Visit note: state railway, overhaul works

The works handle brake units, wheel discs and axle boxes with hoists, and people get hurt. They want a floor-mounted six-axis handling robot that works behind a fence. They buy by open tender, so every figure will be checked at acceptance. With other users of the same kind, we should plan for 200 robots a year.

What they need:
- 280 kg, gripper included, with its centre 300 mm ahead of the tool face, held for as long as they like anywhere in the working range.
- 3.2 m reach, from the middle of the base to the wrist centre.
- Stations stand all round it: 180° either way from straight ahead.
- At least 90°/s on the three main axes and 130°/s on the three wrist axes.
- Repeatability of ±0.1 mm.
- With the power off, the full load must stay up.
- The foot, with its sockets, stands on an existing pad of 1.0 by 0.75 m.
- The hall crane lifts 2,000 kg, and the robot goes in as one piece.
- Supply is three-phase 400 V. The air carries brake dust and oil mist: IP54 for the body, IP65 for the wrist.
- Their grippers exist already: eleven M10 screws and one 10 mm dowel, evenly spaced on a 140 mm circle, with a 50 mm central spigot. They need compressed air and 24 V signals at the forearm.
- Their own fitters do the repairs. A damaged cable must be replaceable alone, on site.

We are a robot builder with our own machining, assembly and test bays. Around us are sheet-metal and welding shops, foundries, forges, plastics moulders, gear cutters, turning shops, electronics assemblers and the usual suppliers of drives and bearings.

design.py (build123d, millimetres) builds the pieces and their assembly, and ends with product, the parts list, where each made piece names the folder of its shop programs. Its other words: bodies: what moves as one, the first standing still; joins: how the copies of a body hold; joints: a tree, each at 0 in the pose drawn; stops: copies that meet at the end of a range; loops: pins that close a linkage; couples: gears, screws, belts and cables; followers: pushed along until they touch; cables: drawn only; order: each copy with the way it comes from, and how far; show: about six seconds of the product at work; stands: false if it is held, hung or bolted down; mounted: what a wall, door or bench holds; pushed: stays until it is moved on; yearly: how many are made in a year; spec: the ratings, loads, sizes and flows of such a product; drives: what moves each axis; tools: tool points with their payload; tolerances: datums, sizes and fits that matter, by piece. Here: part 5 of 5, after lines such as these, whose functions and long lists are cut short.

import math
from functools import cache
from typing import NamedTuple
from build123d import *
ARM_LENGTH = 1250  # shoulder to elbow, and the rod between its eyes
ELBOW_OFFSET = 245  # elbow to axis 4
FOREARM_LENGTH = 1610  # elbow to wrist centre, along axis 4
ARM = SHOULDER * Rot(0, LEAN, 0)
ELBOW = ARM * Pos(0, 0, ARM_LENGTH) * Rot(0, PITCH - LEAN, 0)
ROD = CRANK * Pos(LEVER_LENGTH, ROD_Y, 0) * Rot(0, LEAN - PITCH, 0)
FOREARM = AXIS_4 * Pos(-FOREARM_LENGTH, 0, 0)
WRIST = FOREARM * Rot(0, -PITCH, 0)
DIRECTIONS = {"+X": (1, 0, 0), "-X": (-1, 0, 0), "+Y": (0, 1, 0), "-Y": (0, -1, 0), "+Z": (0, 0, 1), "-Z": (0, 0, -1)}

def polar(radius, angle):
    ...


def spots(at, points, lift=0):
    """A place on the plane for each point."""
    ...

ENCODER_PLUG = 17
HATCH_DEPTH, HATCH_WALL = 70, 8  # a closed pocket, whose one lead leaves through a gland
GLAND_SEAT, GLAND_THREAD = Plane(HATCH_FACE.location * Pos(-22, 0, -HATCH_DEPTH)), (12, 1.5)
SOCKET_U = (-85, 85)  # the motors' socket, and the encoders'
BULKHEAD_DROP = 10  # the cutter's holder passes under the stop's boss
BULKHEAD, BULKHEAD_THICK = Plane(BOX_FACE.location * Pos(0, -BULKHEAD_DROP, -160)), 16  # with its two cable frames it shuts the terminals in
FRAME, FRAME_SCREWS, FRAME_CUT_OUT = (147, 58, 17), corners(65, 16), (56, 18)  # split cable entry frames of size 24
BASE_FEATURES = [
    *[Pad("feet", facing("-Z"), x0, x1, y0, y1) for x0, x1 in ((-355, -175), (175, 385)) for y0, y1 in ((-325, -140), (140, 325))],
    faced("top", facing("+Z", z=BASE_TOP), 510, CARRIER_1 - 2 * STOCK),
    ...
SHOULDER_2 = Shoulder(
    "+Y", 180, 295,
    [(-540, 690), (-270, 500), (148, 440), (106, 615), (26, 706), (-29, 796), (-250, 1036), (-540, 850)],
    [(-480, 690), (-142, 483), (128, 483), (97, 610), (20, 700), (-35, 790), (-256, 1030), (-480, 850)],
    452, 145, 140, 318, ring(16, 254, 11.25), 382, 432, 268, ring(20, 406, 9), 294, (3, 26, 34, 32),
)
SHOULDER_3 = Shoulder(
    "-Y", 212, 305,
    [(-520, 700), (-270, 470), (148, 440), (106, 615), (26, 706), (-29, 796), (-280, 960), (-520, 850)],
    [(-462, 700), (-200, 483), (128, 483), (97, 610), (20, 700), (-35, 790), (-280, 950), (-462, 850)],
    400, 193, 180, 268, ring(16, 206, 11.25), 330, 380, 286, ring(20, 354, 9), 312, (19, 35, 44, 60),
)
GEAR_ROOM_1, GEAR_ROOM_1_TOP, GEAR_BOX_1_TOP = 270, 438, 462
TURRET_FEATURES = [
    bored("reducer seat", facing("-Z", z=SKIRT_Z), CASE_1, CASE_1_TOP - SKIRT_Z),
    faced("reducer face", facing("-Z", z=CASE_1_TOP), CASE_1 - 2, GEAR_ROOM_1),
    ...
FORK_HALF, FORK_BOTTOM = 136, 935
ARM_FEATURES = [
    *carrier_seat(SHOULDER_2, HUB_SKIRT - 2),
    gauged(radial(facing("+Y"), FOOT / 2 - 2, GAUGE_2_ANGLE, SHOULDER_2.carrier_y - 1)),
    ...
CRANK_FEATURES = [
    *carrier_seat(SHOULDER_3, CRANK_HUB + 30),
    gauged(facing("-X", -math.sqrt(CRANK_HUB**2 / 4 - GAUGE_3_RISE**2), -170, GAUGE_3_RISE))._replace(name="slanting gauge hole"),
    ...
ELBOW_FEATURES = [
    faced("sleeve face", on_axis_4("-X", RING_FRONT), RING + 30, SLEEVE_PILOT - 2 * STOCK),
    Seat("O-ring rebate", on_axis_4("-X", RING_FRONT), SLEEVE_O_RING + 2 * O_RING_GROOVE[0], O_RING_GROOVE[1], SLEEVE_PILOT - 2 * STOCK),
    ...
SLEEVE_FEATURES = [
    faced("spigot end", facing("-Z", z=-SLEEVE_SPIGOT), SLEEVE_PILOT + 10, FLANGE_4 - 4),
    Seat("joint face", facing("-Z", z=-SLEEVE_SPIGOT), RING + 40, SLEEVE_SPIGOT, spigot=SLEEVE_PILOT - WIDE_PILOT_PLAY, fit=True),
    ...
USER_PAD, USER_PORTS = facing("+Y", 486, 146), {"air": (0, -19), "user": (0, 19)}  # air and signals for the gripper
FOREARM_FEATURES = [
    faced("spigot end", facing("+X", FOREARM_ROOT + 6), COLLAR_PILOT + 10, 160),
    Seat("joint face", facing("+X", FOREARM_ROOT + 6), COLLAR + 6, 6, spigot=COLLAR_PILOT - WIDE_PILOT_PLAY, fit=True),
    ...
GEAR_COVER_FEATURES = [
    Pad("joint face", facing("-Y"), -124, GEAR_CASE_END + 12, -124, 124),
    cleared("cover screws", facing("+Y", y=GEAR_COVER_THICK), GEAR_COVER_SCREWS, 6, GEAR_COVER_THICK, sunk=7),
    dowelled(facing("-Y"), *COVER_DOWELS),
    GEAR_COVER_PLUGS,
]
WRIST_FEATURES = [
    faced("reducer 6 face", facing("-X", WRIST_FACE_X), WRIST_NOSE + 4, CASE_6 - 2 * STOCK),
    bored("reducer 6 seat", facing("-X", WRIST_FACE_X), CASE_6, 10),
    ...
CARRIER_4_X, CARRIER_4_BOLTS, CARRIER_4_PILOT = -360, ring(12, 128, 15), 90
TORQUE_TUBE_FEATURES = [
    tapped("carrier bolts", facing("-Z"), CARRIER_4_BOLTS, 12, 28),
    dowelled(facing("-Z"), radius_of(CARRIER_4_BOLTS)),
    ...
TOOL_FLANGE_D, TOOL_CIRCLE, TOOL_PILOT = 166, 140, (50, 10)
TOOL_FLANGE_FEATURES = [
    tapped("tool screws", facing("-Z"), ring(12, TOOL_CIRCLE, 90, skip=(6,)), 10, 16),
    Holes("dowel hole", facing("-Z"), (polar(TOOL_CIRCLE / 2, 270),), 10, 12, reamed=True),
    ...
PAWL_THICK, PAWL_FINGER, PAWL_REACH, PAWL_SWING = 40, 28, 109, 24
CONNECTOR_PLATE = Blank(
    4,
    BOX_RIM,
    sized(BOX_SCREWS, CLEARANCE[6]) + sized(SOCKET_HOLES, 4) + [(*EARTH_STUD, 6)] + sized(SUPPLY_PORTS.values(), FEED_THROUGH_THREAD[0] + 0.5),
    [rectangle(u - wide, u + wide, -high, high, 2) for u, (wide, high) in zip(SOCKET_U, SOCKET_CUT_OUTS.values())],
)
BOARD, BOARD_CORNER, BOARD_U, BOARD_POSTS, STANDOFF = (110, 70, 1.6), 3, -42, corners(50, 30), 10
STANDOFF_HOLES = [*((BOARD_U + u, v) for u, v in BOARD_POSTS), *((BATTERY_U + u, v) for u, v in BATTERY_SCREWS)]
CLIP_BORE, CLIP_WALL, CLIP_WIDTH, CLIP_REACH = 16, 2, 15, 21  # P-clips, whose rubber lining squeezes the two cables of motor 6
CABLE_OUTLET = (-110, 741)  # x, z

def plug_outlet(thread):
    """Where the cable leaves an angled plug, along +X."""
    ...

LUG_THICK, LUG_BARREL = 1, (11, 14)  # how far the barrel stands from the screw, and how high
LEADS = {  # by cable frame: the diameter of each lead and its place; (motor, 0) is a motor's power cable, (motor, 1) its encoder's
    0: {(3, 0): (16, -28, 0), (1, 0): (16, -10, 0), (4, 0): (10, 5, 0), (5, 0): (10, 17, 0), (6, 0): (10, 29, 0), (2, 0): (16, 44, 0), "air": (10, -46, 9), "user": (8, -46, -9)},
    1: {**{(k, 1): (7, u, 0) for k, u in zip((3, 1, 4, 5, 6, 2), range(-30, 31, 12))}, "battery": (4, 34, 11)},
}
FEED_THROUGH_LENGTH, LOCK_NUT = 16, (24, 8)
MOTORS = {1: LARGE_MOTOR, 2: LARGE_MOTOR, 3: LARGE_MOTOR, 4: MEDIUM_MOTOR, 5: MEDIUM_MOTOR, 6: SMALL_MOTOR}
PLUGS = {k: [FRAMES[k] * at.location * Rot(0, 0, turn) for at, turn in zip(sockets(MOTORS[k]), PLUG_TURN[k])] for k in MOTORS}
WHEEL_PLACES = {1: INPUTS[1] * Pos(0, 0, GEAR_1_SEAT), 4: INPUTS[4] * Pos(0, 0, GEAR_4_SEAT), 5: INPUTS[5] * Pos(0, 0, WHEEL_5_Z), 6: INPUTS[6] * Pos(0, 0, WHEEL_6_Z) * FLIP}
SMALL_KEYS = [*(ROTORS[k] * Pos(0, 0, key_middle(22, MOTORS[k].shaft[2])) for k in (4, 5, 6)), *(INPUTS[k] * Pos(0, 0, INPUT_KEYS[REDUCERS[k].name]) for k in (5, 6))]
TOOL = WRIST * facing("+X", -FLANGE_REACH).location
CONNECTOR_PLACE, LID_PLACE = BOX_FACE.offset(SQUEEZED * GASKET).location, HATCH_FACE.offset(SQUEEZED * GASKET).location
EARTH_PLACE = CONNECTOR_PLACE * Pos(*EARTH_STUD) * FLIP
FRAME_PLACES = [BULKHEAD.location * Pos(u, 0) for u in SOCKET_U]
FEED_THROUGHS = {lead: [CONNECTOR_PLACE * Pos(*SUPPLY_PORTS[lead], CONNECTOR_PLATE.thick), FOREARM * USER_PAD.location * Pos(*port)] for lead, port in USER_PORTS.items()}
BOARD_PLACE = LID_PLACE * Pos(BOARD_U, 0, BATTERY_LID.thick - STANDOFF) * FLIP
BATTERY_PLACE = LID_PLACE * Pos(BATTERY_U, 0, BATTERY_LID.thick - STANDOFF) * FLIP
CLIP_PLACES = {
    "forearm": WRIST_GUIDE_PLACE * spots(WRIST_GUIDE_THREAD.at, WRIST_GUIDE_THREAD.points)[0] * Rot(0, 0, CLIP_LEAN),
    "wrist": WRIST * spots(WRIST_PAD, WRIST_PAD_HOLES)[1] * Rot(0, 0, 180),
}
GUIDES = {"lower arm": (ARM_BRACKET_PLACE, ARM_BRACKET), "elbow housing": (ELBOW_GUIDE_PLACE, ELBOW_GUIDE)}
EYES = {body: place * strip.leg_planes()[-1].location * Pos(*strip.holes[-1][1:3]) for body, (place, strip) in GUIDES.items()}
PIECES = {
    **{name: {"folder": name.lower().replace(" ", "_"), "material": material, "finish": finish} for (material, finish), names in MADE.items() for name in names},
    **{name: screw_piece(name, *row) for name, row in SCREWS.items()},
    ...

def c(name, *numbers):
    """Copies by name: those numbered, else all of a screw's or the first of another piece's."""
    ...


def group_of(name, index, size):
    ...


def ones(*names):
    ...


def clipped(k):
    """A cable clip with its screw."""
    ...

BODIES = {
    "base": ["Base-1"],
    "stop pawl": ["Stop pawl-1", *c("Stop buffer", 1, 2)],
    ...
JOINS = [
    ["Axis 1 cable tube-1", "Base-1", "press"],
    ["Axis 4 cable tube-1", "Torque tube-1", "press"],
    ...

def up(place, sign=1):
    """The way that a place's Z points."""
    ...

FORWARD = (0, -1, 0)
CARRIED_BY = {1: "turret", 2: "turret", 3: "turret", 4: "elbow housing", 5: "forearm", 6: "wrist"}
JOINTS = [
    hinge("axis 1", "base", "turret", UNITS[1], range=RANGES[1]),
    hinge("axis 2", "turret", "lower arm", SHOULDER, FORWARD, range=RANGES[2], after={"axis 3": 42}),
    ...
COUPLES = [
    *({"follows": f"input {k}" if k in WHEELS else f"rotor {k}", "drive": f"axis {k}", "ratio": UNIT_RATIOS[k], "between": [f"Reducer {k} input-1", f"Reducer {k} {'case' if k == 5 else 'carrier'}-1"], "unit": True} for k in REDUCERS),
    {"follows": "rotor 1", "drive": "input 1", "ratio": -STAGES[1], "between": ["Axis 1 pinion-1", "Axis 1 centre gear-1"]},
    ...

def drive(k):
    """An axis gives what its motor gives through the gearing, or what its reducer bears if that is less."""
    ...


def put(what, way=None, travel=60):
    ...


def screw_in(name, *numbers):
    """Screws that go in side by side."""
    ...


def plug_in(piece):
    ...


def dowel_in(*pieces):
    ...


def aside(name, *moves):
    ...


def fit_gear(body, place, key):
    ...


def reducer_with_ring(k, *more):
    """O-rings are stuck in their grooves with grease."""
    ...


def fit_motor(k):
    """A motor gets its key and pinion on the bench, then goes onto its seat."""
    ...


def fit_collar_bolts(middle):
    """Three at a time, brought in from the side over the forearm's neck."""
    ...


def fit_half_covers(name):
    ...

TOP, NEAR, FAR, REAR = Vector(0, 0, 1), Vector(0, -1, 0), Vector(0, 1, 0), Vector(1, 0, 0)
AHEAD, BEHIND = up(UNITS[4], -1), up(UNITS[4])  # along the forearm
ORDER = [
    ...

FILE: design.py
    aside(
        "upper arm", put("Sleeve-1"), *plug_in("Sleeve"), put("Tube bearing outer ring-1", AHEAD), put("Collar seal-1", AHEAD), put("@torque tube", AHEAD, 560), reducer_with_ring(4), put("@reducer 4", BEHIND, 240),
        screw_in("Reducer 4 case bolt"), screw_in("Torque tube bolt"), put("Axis 4 centre gear-1", BEHIND, 80), screw_in("Centre gear 4 screw"),
    ),
    put("Sleeve O-ring-1", AHEAD), put("@upper arm", AHEAD, 140), *(screw_in("Sleeve bolt", k, k + 1, k + 2) for k in (1, 4, 7, 10)), *fit_half_covers("Sleeve bolt cover"), *fit_motor(4),
    reducer_with_ring(6, put("Tool flange-1", REAR * -1), screw_in("Tool flange bolt"), *fit_gear("input 6", WHEEL_PLACES[6], SMALL_KEYS[4])),
    aside("wrist", put("Wrist body-1"), *plug_in("Wrist body"), put("@reducer 6", REAR * -1, 80), screw_in("Reducer 6 case screw"), *fit_motor(6), reducer_with_ring(5), put("@reducer 5", FAR, 160), screw_in("Reducer 5 case bolt")),
    *(aside(f"idler {k}", put(f"Idler-{k}"), put([f"Idler bearing inner ring-{k}", f"Idler bearing outer ring-{k}"], FAR), put(f"Idler circlip-{k}", FAR, 20)) for k in (1, 2)),
    aside(
        "forearm", put("Forearm-1"), put(c("Idler pin", 1, 2), FAR), *dowel_in("Forearm"), put(["Air coupling-2", "User socket-2"], FAR),
        put("Wrist cable guide-1", NEAR, 200), screw_in("Wrist guide screw"), put("@wrist", NEAR, 260), screw_in("Cheek bolt"),
        *fit_gear("input 5", WHEEL_PLACES[5], SMALL_KEYS[3]), put("@idler 1", FAR), put("@idler 2", FAR), put(c("Small end washer", 6, 7), FAR), screw_in("Idler screw"), *fit_motor(5),
        put("Gear cover gasket-1", FAR), put("Gear cover-1", FAR), screw_in("Gear cover screw"), *plug_in("Gear cover"),
    ),
    put("@forearm", AHEAD), *(move for k in (2, 5, 8, 11) for move in fit_collar_bolts(k)), *fit_half_covers("Collar bolt cover"),
    *(put(copy, up(place), 30) for k, place in enumerate(CLIP_PLACES.values(), 1) for copy in clipped(k)),
    put(ones("Motor cable frame", "Encoder cable frame"), REAR, 200), screw_in("Cable frame screw"),
    aside(
        "connector plate", put("Connector plate-1"), put(ones("Socket", "Encoder socket", "Air coupling", "User socket"), REAR), screw_in("Socket screw"), put(c("Lock nut", 1, 2), REAR * -1),
        screw_in("Earth screw"), put("Earth lug-1", REAR * -1), put("Earth nut-1", REAR * -1),
    ),
    put("Connector gasket-1", REAR), put("@connector plate", REAR), screw_in("Connector plate screw"),
    aside("battery lid", put("Battery lid-1"), put(group_of("Standoff", 0, len(STANDOFF_HOLES)), FAR, 20), put("Battery board-1", NEAR), screw_in("Board screw"), put("Battery-1", NEAR), screw_in("Battery screw")),
    put("Gland-1", FAR, 100), put("Battery gasket-1", FAR), put("@battery lid", FAR), screw_in("Battery lid screw"),
]


# ---------------------------------------------------------------- harness
# The cabinet holds the six drives, the brake outputs and the stop circuit, and is left out; the harness ends at the base's two sockets.
#   Motor rail: 3 x 400 V from each drive, through socket 1. At its axis's full speed no motor gives over 335 V back.
#     Motors 1 to 3: 35 A for good, 74 A peak, in 4 x 6 mm2 (16 across). Motors 4 to 6: up to 11 A for good, 27 A peak, in 4 x 1.5 mm2 (10 across).
#   Brake rail: 24 V from the cabinet's safety relay, 1.2 A a large and 0.8 A a small brake, on a shielded pair in each motor's cable.
#     The stop button and the gate open that relay and the drives' torque-off inputs, so all six brakes close.
#   Encoder rail: 5 V, 0.3 A from each drive, through socket 2, with the data pair and the winding's thermistor pair (7 across).
#   Back-up rail: 3.6 V, under 1 mA, from the battery through its board to socket 2, where it joins the six encoder cables.
#     The battery is changed with the cabinet on, so the encoders keep their count.
#   Earth: from socket 1 to the lug on the connector plate, and as a core in each motor's cable.
#     The plate is left bare under the lug and under its eight screws, which bond it to the base.
#   For the gripper: an air hose (10 across) and a 12-core cable for 24 V and signals (8 across), from the connector plate to the forearm.
# Each cable is made up and tested on the bench, with its plug at one end and contact modules of 34 x 15 at the other. The modules are led down
# through the two tubes and clipped into their socket; eyes, grommets and frames open sideways, so one cable can be changed alone.
# The frames grip the cables in the base, and straps hold them at each grommet; the straps are left out
# The cables of motor 6 are robot cables, good for bends of 7.5 diameters in motion and a twist of 180 degrees a metre.
# Two marks on each set its free length between the clips: 510 on the power cable and 503 on the encoder's.
LINKS = {"base": Location(), "turret": Location(), "lower arm": ARM, "elbow housing": ELBOW, "forearm": FOREARM, "wrist": WRIST}
LANES = {lead: (FRAME_PLACES[which] * Pos(u, v), d) for which, leads in LEADS.items() for lead, (d, u, v) in leads.items()}
SMALL_LEAD, SOCKET_BACK = 4, CONNECTOR_PLACE * Pos(0, 0, CONNECTOR_PLATE.thick - 16)
IN_BUNDLE = {lead: polar(13.5, 45 * k) for k, lead in enumerate(((4, 0), (4, 1), "air", "user", (6, 0), (6, 1), (5, 0), (5, 1)))}
IN_TUBE_1 = {(1, 0): (8, -32), (1, 1): (23, -25), (2, 0): (32, 10), (2, 1): (34, -6), (3, 0): (-32, 4), (3, 1): (-30, -12), **{lead: (u, v + 14) for lead, (u, v) in IN_BUNDLE.items()}}
GUIDE_EYES = {body: Plane(LINKS[body].inverse() * EYES[body] * Pos(0, 0, strip.thick / 2)) for body, (_, strip) in GUIDES.items()}
CLIP_BORES = {body: Plane(LINKS[body].inverse() * place * Pos(0, CLIP_REACH, CLIP_BORE / 2 + CLIP_WALL)) for body, place in CLIP_PLACES.items()}
BOW_CROWN = (185, -207, -24), (-1, 0, 0.15)
RETURN_LEAN = 15  # toward the plugs of motor 6, and away from the bow


def via(body, at, way, lie=(0, 0)):
    """A point of a cable, given on its link; `lie` is its place in the bundle."""
    way, side = Vector(way).normalized(), Vector(0, 1, 0)
    plane = Plane(at, x_dir=side - way * way.dot(side) if abs(way.Y) < 0.99 else (1, 0, 0), z_dir=way)
    place = Plane(LINKS[body] * plane.location * Pos(*lie))
    return [body, place.origin, place.z_dir]


def eye(body, lie, sign=1):
    return via(body, GUIDE_EYES[body].origin, GUIDE_EYES[body].z_dir * sign, lie)


def through_frame(lead):
    return [via("base", (LANES[lead][0] * Pos(0, 0, z)).position, (-1, 0, 0)) for z in (FRAME[2] + 2, -BULKHEAD_THICK)]


def behind_socket(lead):
    _, y, z = LANES[lead][0].position
    return SOCKET_BACK.position.X, y, z + BULKHEAD_DROP


def through_base(lead, start):
    """From the connector plate to the top of the tube of axis 1, in which the cable twists."""
    u, v = IN_TUBE_1[lead]
    return [via("base", start, (-1, 0, 0)), *through_frame(lead), via("base", (110, u, 95 - v), (-1, 0, 0)), via("base", (0, 0, 205), TOP, (u, v)), via("turret", (0, 0, GEAR_BOX_1_TOP + 13), TOP, (u, v))]


def through_arm(lie):
    """Past the shoulder's axis, up the lower arm in a bow that pays out 100 for the elbow, and through the elbow."""
    return [
        via("turret", (-150, 10, 640), (-1, 0, 0.8), lie), via("lower arm", (-30, 0, 60), (-0.3, 0, 1), lie), eye("lower arm", lie), via("lower arm", (-155, 100, 660), TOP, lie),
        via("lower arm", (-55, 0, FORK_BOTTOM - 60), TOP, lie), via("lower arm", (-55, 0, FORK_BOTTOM + 20), TOP, lie), eye("elbow housing", lie, -1),
    ]


def through_forearm(lie):
    """Round the back of the elbow housing into the tube of axis 4, and along the forearm."""
    return [
        via("elbow housing", (-12, 0, 150), (0.1, 0, 1), lie), via("elbow housing", (-120, 0, ELBOW_OFFSET), (-1, 0, 0), lie),
        via("forearm", (FOREARM_LENGTH + CARRIER_4_X - 40, 0, 0), (-1, 0, 0), lie), via("forearm", (560, 0, 0), (-1, 0, 0), lie),
    ]


def through_cheek(side, kind):
    """Up the inside of a cheek and out through its grommet."""
    out, x = DIRECTIONS[side.way][1], CABLE_OUTLET[0] + (-5, 8)[kind]
    return [via("turret", (x + 6, out * 100, 568), (-0.9, out, 0.2)), via("turret", (x, out * (side.outside - 78), CABLE_OUTLET[1] - 74), (0, out * 0.1, 1)), via("turret", (x, out * side.outside, CABLE_OUTLET[1]), (0, out, 0))]


def through_clip(body, lie):
    return [via(body, CLIP_BORES[body].from_local_coords((x, 0, 0)), CLIP_BORES[body].x_dir, lie) for x in (-CLIP_WIDTH / 2, CLIP_WIDTH / 2)]


def across_axis_5(lie):
    """A flat bow over both motors. Its clips stand on either side of the axis, so that it swings out and bends over its whole length as the wrist tilts."""
    return [*through_clip("forearm", lie), via("forearm", *BOW_CROWN, lie), *through_clip("wrist", lie)]


def return_bend(radius, lie):
    """From the wrist's clip round under motor 6; this length is never flexed."""
    _, start, _ = through_clip("wrist", lie)[-1]
    centre = Pos(start) * Rot(*WRIST.orientation) * Rot(RETURN_LEAN, 0, 0) * Pos(0, 0, -radius)
    places = [Plane(centre * Rot(0, -angle, 0) * Pos(0, 0, radius)) for angle in (45, 90, 135, 180)]
    return [["wrist", at.origin, -at.x_dir] for at in places]


LAST_BENDS = {  # (motor, 0 for power or 1 for its encoder): the points before its plug
    (1, 0): [via("turret", (80, 50, 550), (1, 1, 0.2))],
    (1, 1): [via("turret", (78, 38, 690), TOP)],
    (2, 0): through_cheek(SHOULDER_2, 0),
    (2, 1): [*through_cheek(SHOULDER_2, 1), via("turret", (-230, 540, 750), (-1, 1, 0))],
    (3, 0): through_cheek(SHOULDER_3, 0),
    (3, 1): through_cheek(SHOULDER_3, 1),
    (4, 0): [via("elbow housing", (-24, 14, 130), (0.2, 0, 1))],
    (4, 1): [via("elbow housing", (15, 28, 140), (0.4, 0.1, 1))],
    (5, 0): [via("forearm", (424, 46, 0), (-1, 0, 0))],
    (5, 1): [via("forearm", (510, 20, 20), (-1, 0, 0.5)), via("forearm", (420, -30, 40), (-1, -0.2, 0.2))],
    **{
        (6, kind): [
            via("forearm", (445, -1, -33), (-1, 0, -0.25), lie), via("forearm", (409, -14, -38), (-1, -0.84, -0.05), lie), via("forearm", (391, -46, -38), (-0.18, -1, 0), lie),
            *across_axis_5(lie), *return_bend(radius, lie),
        ]
        for kind, lie, radius in ((0, (-3.5, 0), 50), (1, (5, 0), 40))
    },
}


def cable(d, points):
    return {"d": d, "finish": "black rubber", "through": points}


def motor_cable(k, kind):
    lead, outlet = (k, kind), Plane(PLUGS[k][kind] * Pos(plug_outlet((MOTORS[k].plug, ENCODER_PLUG)[kind])))
    points = through_base(lead, behind_socket(lead))
    if k > 3:
        points += through_arm(IN_BUNDLE[lead])
    if k > 4:
        points += through_forearm(IN_BUNDLE[lead])
    return cable(LANES[lead][1], [*points, *LAST_BENDS[lead], [CARRIED_BY[k], outlet.origin, -outlet.x_dir]])


def gripper_line(lead):
    start, end = (place * Pos(0, 0, -FEED_THROUGH_LENGTH) for place in FEED_THROUGHS[lead])
    inside = ["forearm", (end * Pos(0, 0, -42)).position, up(end)]
    return cable(LANES[lead][1], [*through_base(lead, start.position), *through_arm(IN_BUNDLE[lead]), *through_forearm(IN_BUNDLE[lead]), inside, ["forearm", end.position, up(end)]])


BOARD_HEADERS = {"battery": (-40, 0), "encoders": (20, 0)}  # on the board
CABLES = [
    *(motor_cable(k, kind) for k in MOTORS for kind in (0, 1)),
    *(gripper_line(lead) for lead in USER_PORTS),
    cable(SMALL_LEAD, [via("base", (BATTERY_PLACE * Pos(-15, 20, 10)).position, (-1, 0, 0)), via("base", (-48, 258, 146), (-1, 0, -0.15)), via("base", (BOARD_PLACE * Pos(*BOARD_HEADERS["battery"], BOARD[2])).position, FAR)]),
    cable(SMALL_LEAD, [via("base", (BOARD_PLACE * Pos(*BOARD_HEADERS["encoders"], BOARD[2])).position, NEAR), via("base", GLAND_SEAT.offset(-HATCH_WALL - 4).origin, NEAR), via("base", (160, 135, 135), REAR), *([body, at, -way] for body, at, way in through_frame("battery")[::-1]), via("base", behind_socket("battery"), REAR)]),
    cable(SMALL_LEAD, [via("base", (SOCKET_BACK * Pos(SOCKET_U[0] + 48, -13, 0)).position, (-1, 0, 0)), via("base", (424, -13, 80), (0, 1, -0.8)), via("base", (EARTH_PLACE * Pos(LUG_BARREL[0], 0, LUG_BARREL[1])).position, REAR)]),
]
PINNED = {
    "Base": BASE_FEATURES, "Turret": TURRET_FEATURES, "Lower arm": ARM_FEATURES, "Crank": CRANK_FEATURES, "Elbow housing": ELBOW_FEATURES, "Sleeve": SLEEVE_FEATURES,
    "Torque tube": TORQUE_TUBE_FEATURES, "Forearm": FOREARM_FEATURES, "Gear cover": GEAR_COVER_FEATURES, "Wrist body": WRIST_FEATURES, "Tool flange": TOOL_FLANGE_FEATURES,
}
PIN_POSITION = 0.1  # of a pin's hole, whose jig is centred on the joint's pilot; a diamond pin gives 0.14 either way


def pin_tolerances(features):
    places = [place for holes in features if holes.name in ("dowels", "collar dowel", "cover dowels") for place in spots(holes.at, holes.points, -holes.depth / 2)]
    return {"features": [{"at": place.position, "size": "H7", "position": PIN_POSITION} for place in places]}


LOAD_CENTRE = 300  # of gripper and part, ahead of the flange
product = {
    "name": "Six-axis robot, 280 kg at 3.2 m",
    "yearly": 200,
    "pieces": PIECES,
    "bodies": BODIES,
    "joins": JOINS,
    "joints": JOINTS,
    "loops": [{"between": ["rod", "elbow housing"], "at": (ROD * Pos(0, 0, ARM_LENGTH)).position, "axis": FORWARD}],
    "couples": COUPLES,
    "followers": [{"joint": "stop pawl", "between": ["Stop pawl-1", "Turret-1"], "pushed": True}],
    "stops": [{"joint": "stop pawl", "at": side * PAWL_SWING, "between": [f"Stop buffer-{k}", "Base-1"]} for k, side in ((1, 1), (2, -1))],
    # Stretched out with the full load, axis 2 holds 9.3 kN m, axis 3 7.4, axes 4 and 5 1.5 each: all within their ratings.
    # The ratings hold for good at standstill and low speed; lifting the full load at full speed lasts a second, on the motors' overload.
    "drives": [drive(k) for k in MOTORS],
    "tools": [{"on": "Tool flange-1", "at": (TOOL * Pos(0, 0, -LOAD_CENTRE)).position, "payload_kg": 280}],
    "tolerances": {piece: pin_tolerances(features) for piece, features in PINNED.items()},
    "cables": CABLES,
    "order": ORDER,
    "show": [
        {"move": {"axis 1": -45, "axis 2": 80, "axis 3": 40, "axis 5": 50}, "seconds": 1.5},
        {"move": {"axis 2": 95, "axis 3": 62, "axis 5": 28, "axis 6": 90}, "seconds": 0.8},
        {"move": {"axis 2": 20, "axis 3": 55, "axis 5": 35}, "seconds": 1},
        {"move": {"axis 1": 140, "axis 2": 45, "axis 3": 15, "axis 4": 180, "axis 5": -70, "axis 6": -270}, "seconds": 2},
        {"move": {f"axis {k}": 0 for k in MOTORS}, "seconds": 1.7},
    ],
    "stands": False,
    "mounted": ["Base-1"],
    "spec": {"grams": 1550000, "volts": 400, "ip": 54, "mates": [["Tool flange-1", f"PCD {TOOL_CIRCLE}"]]},
}
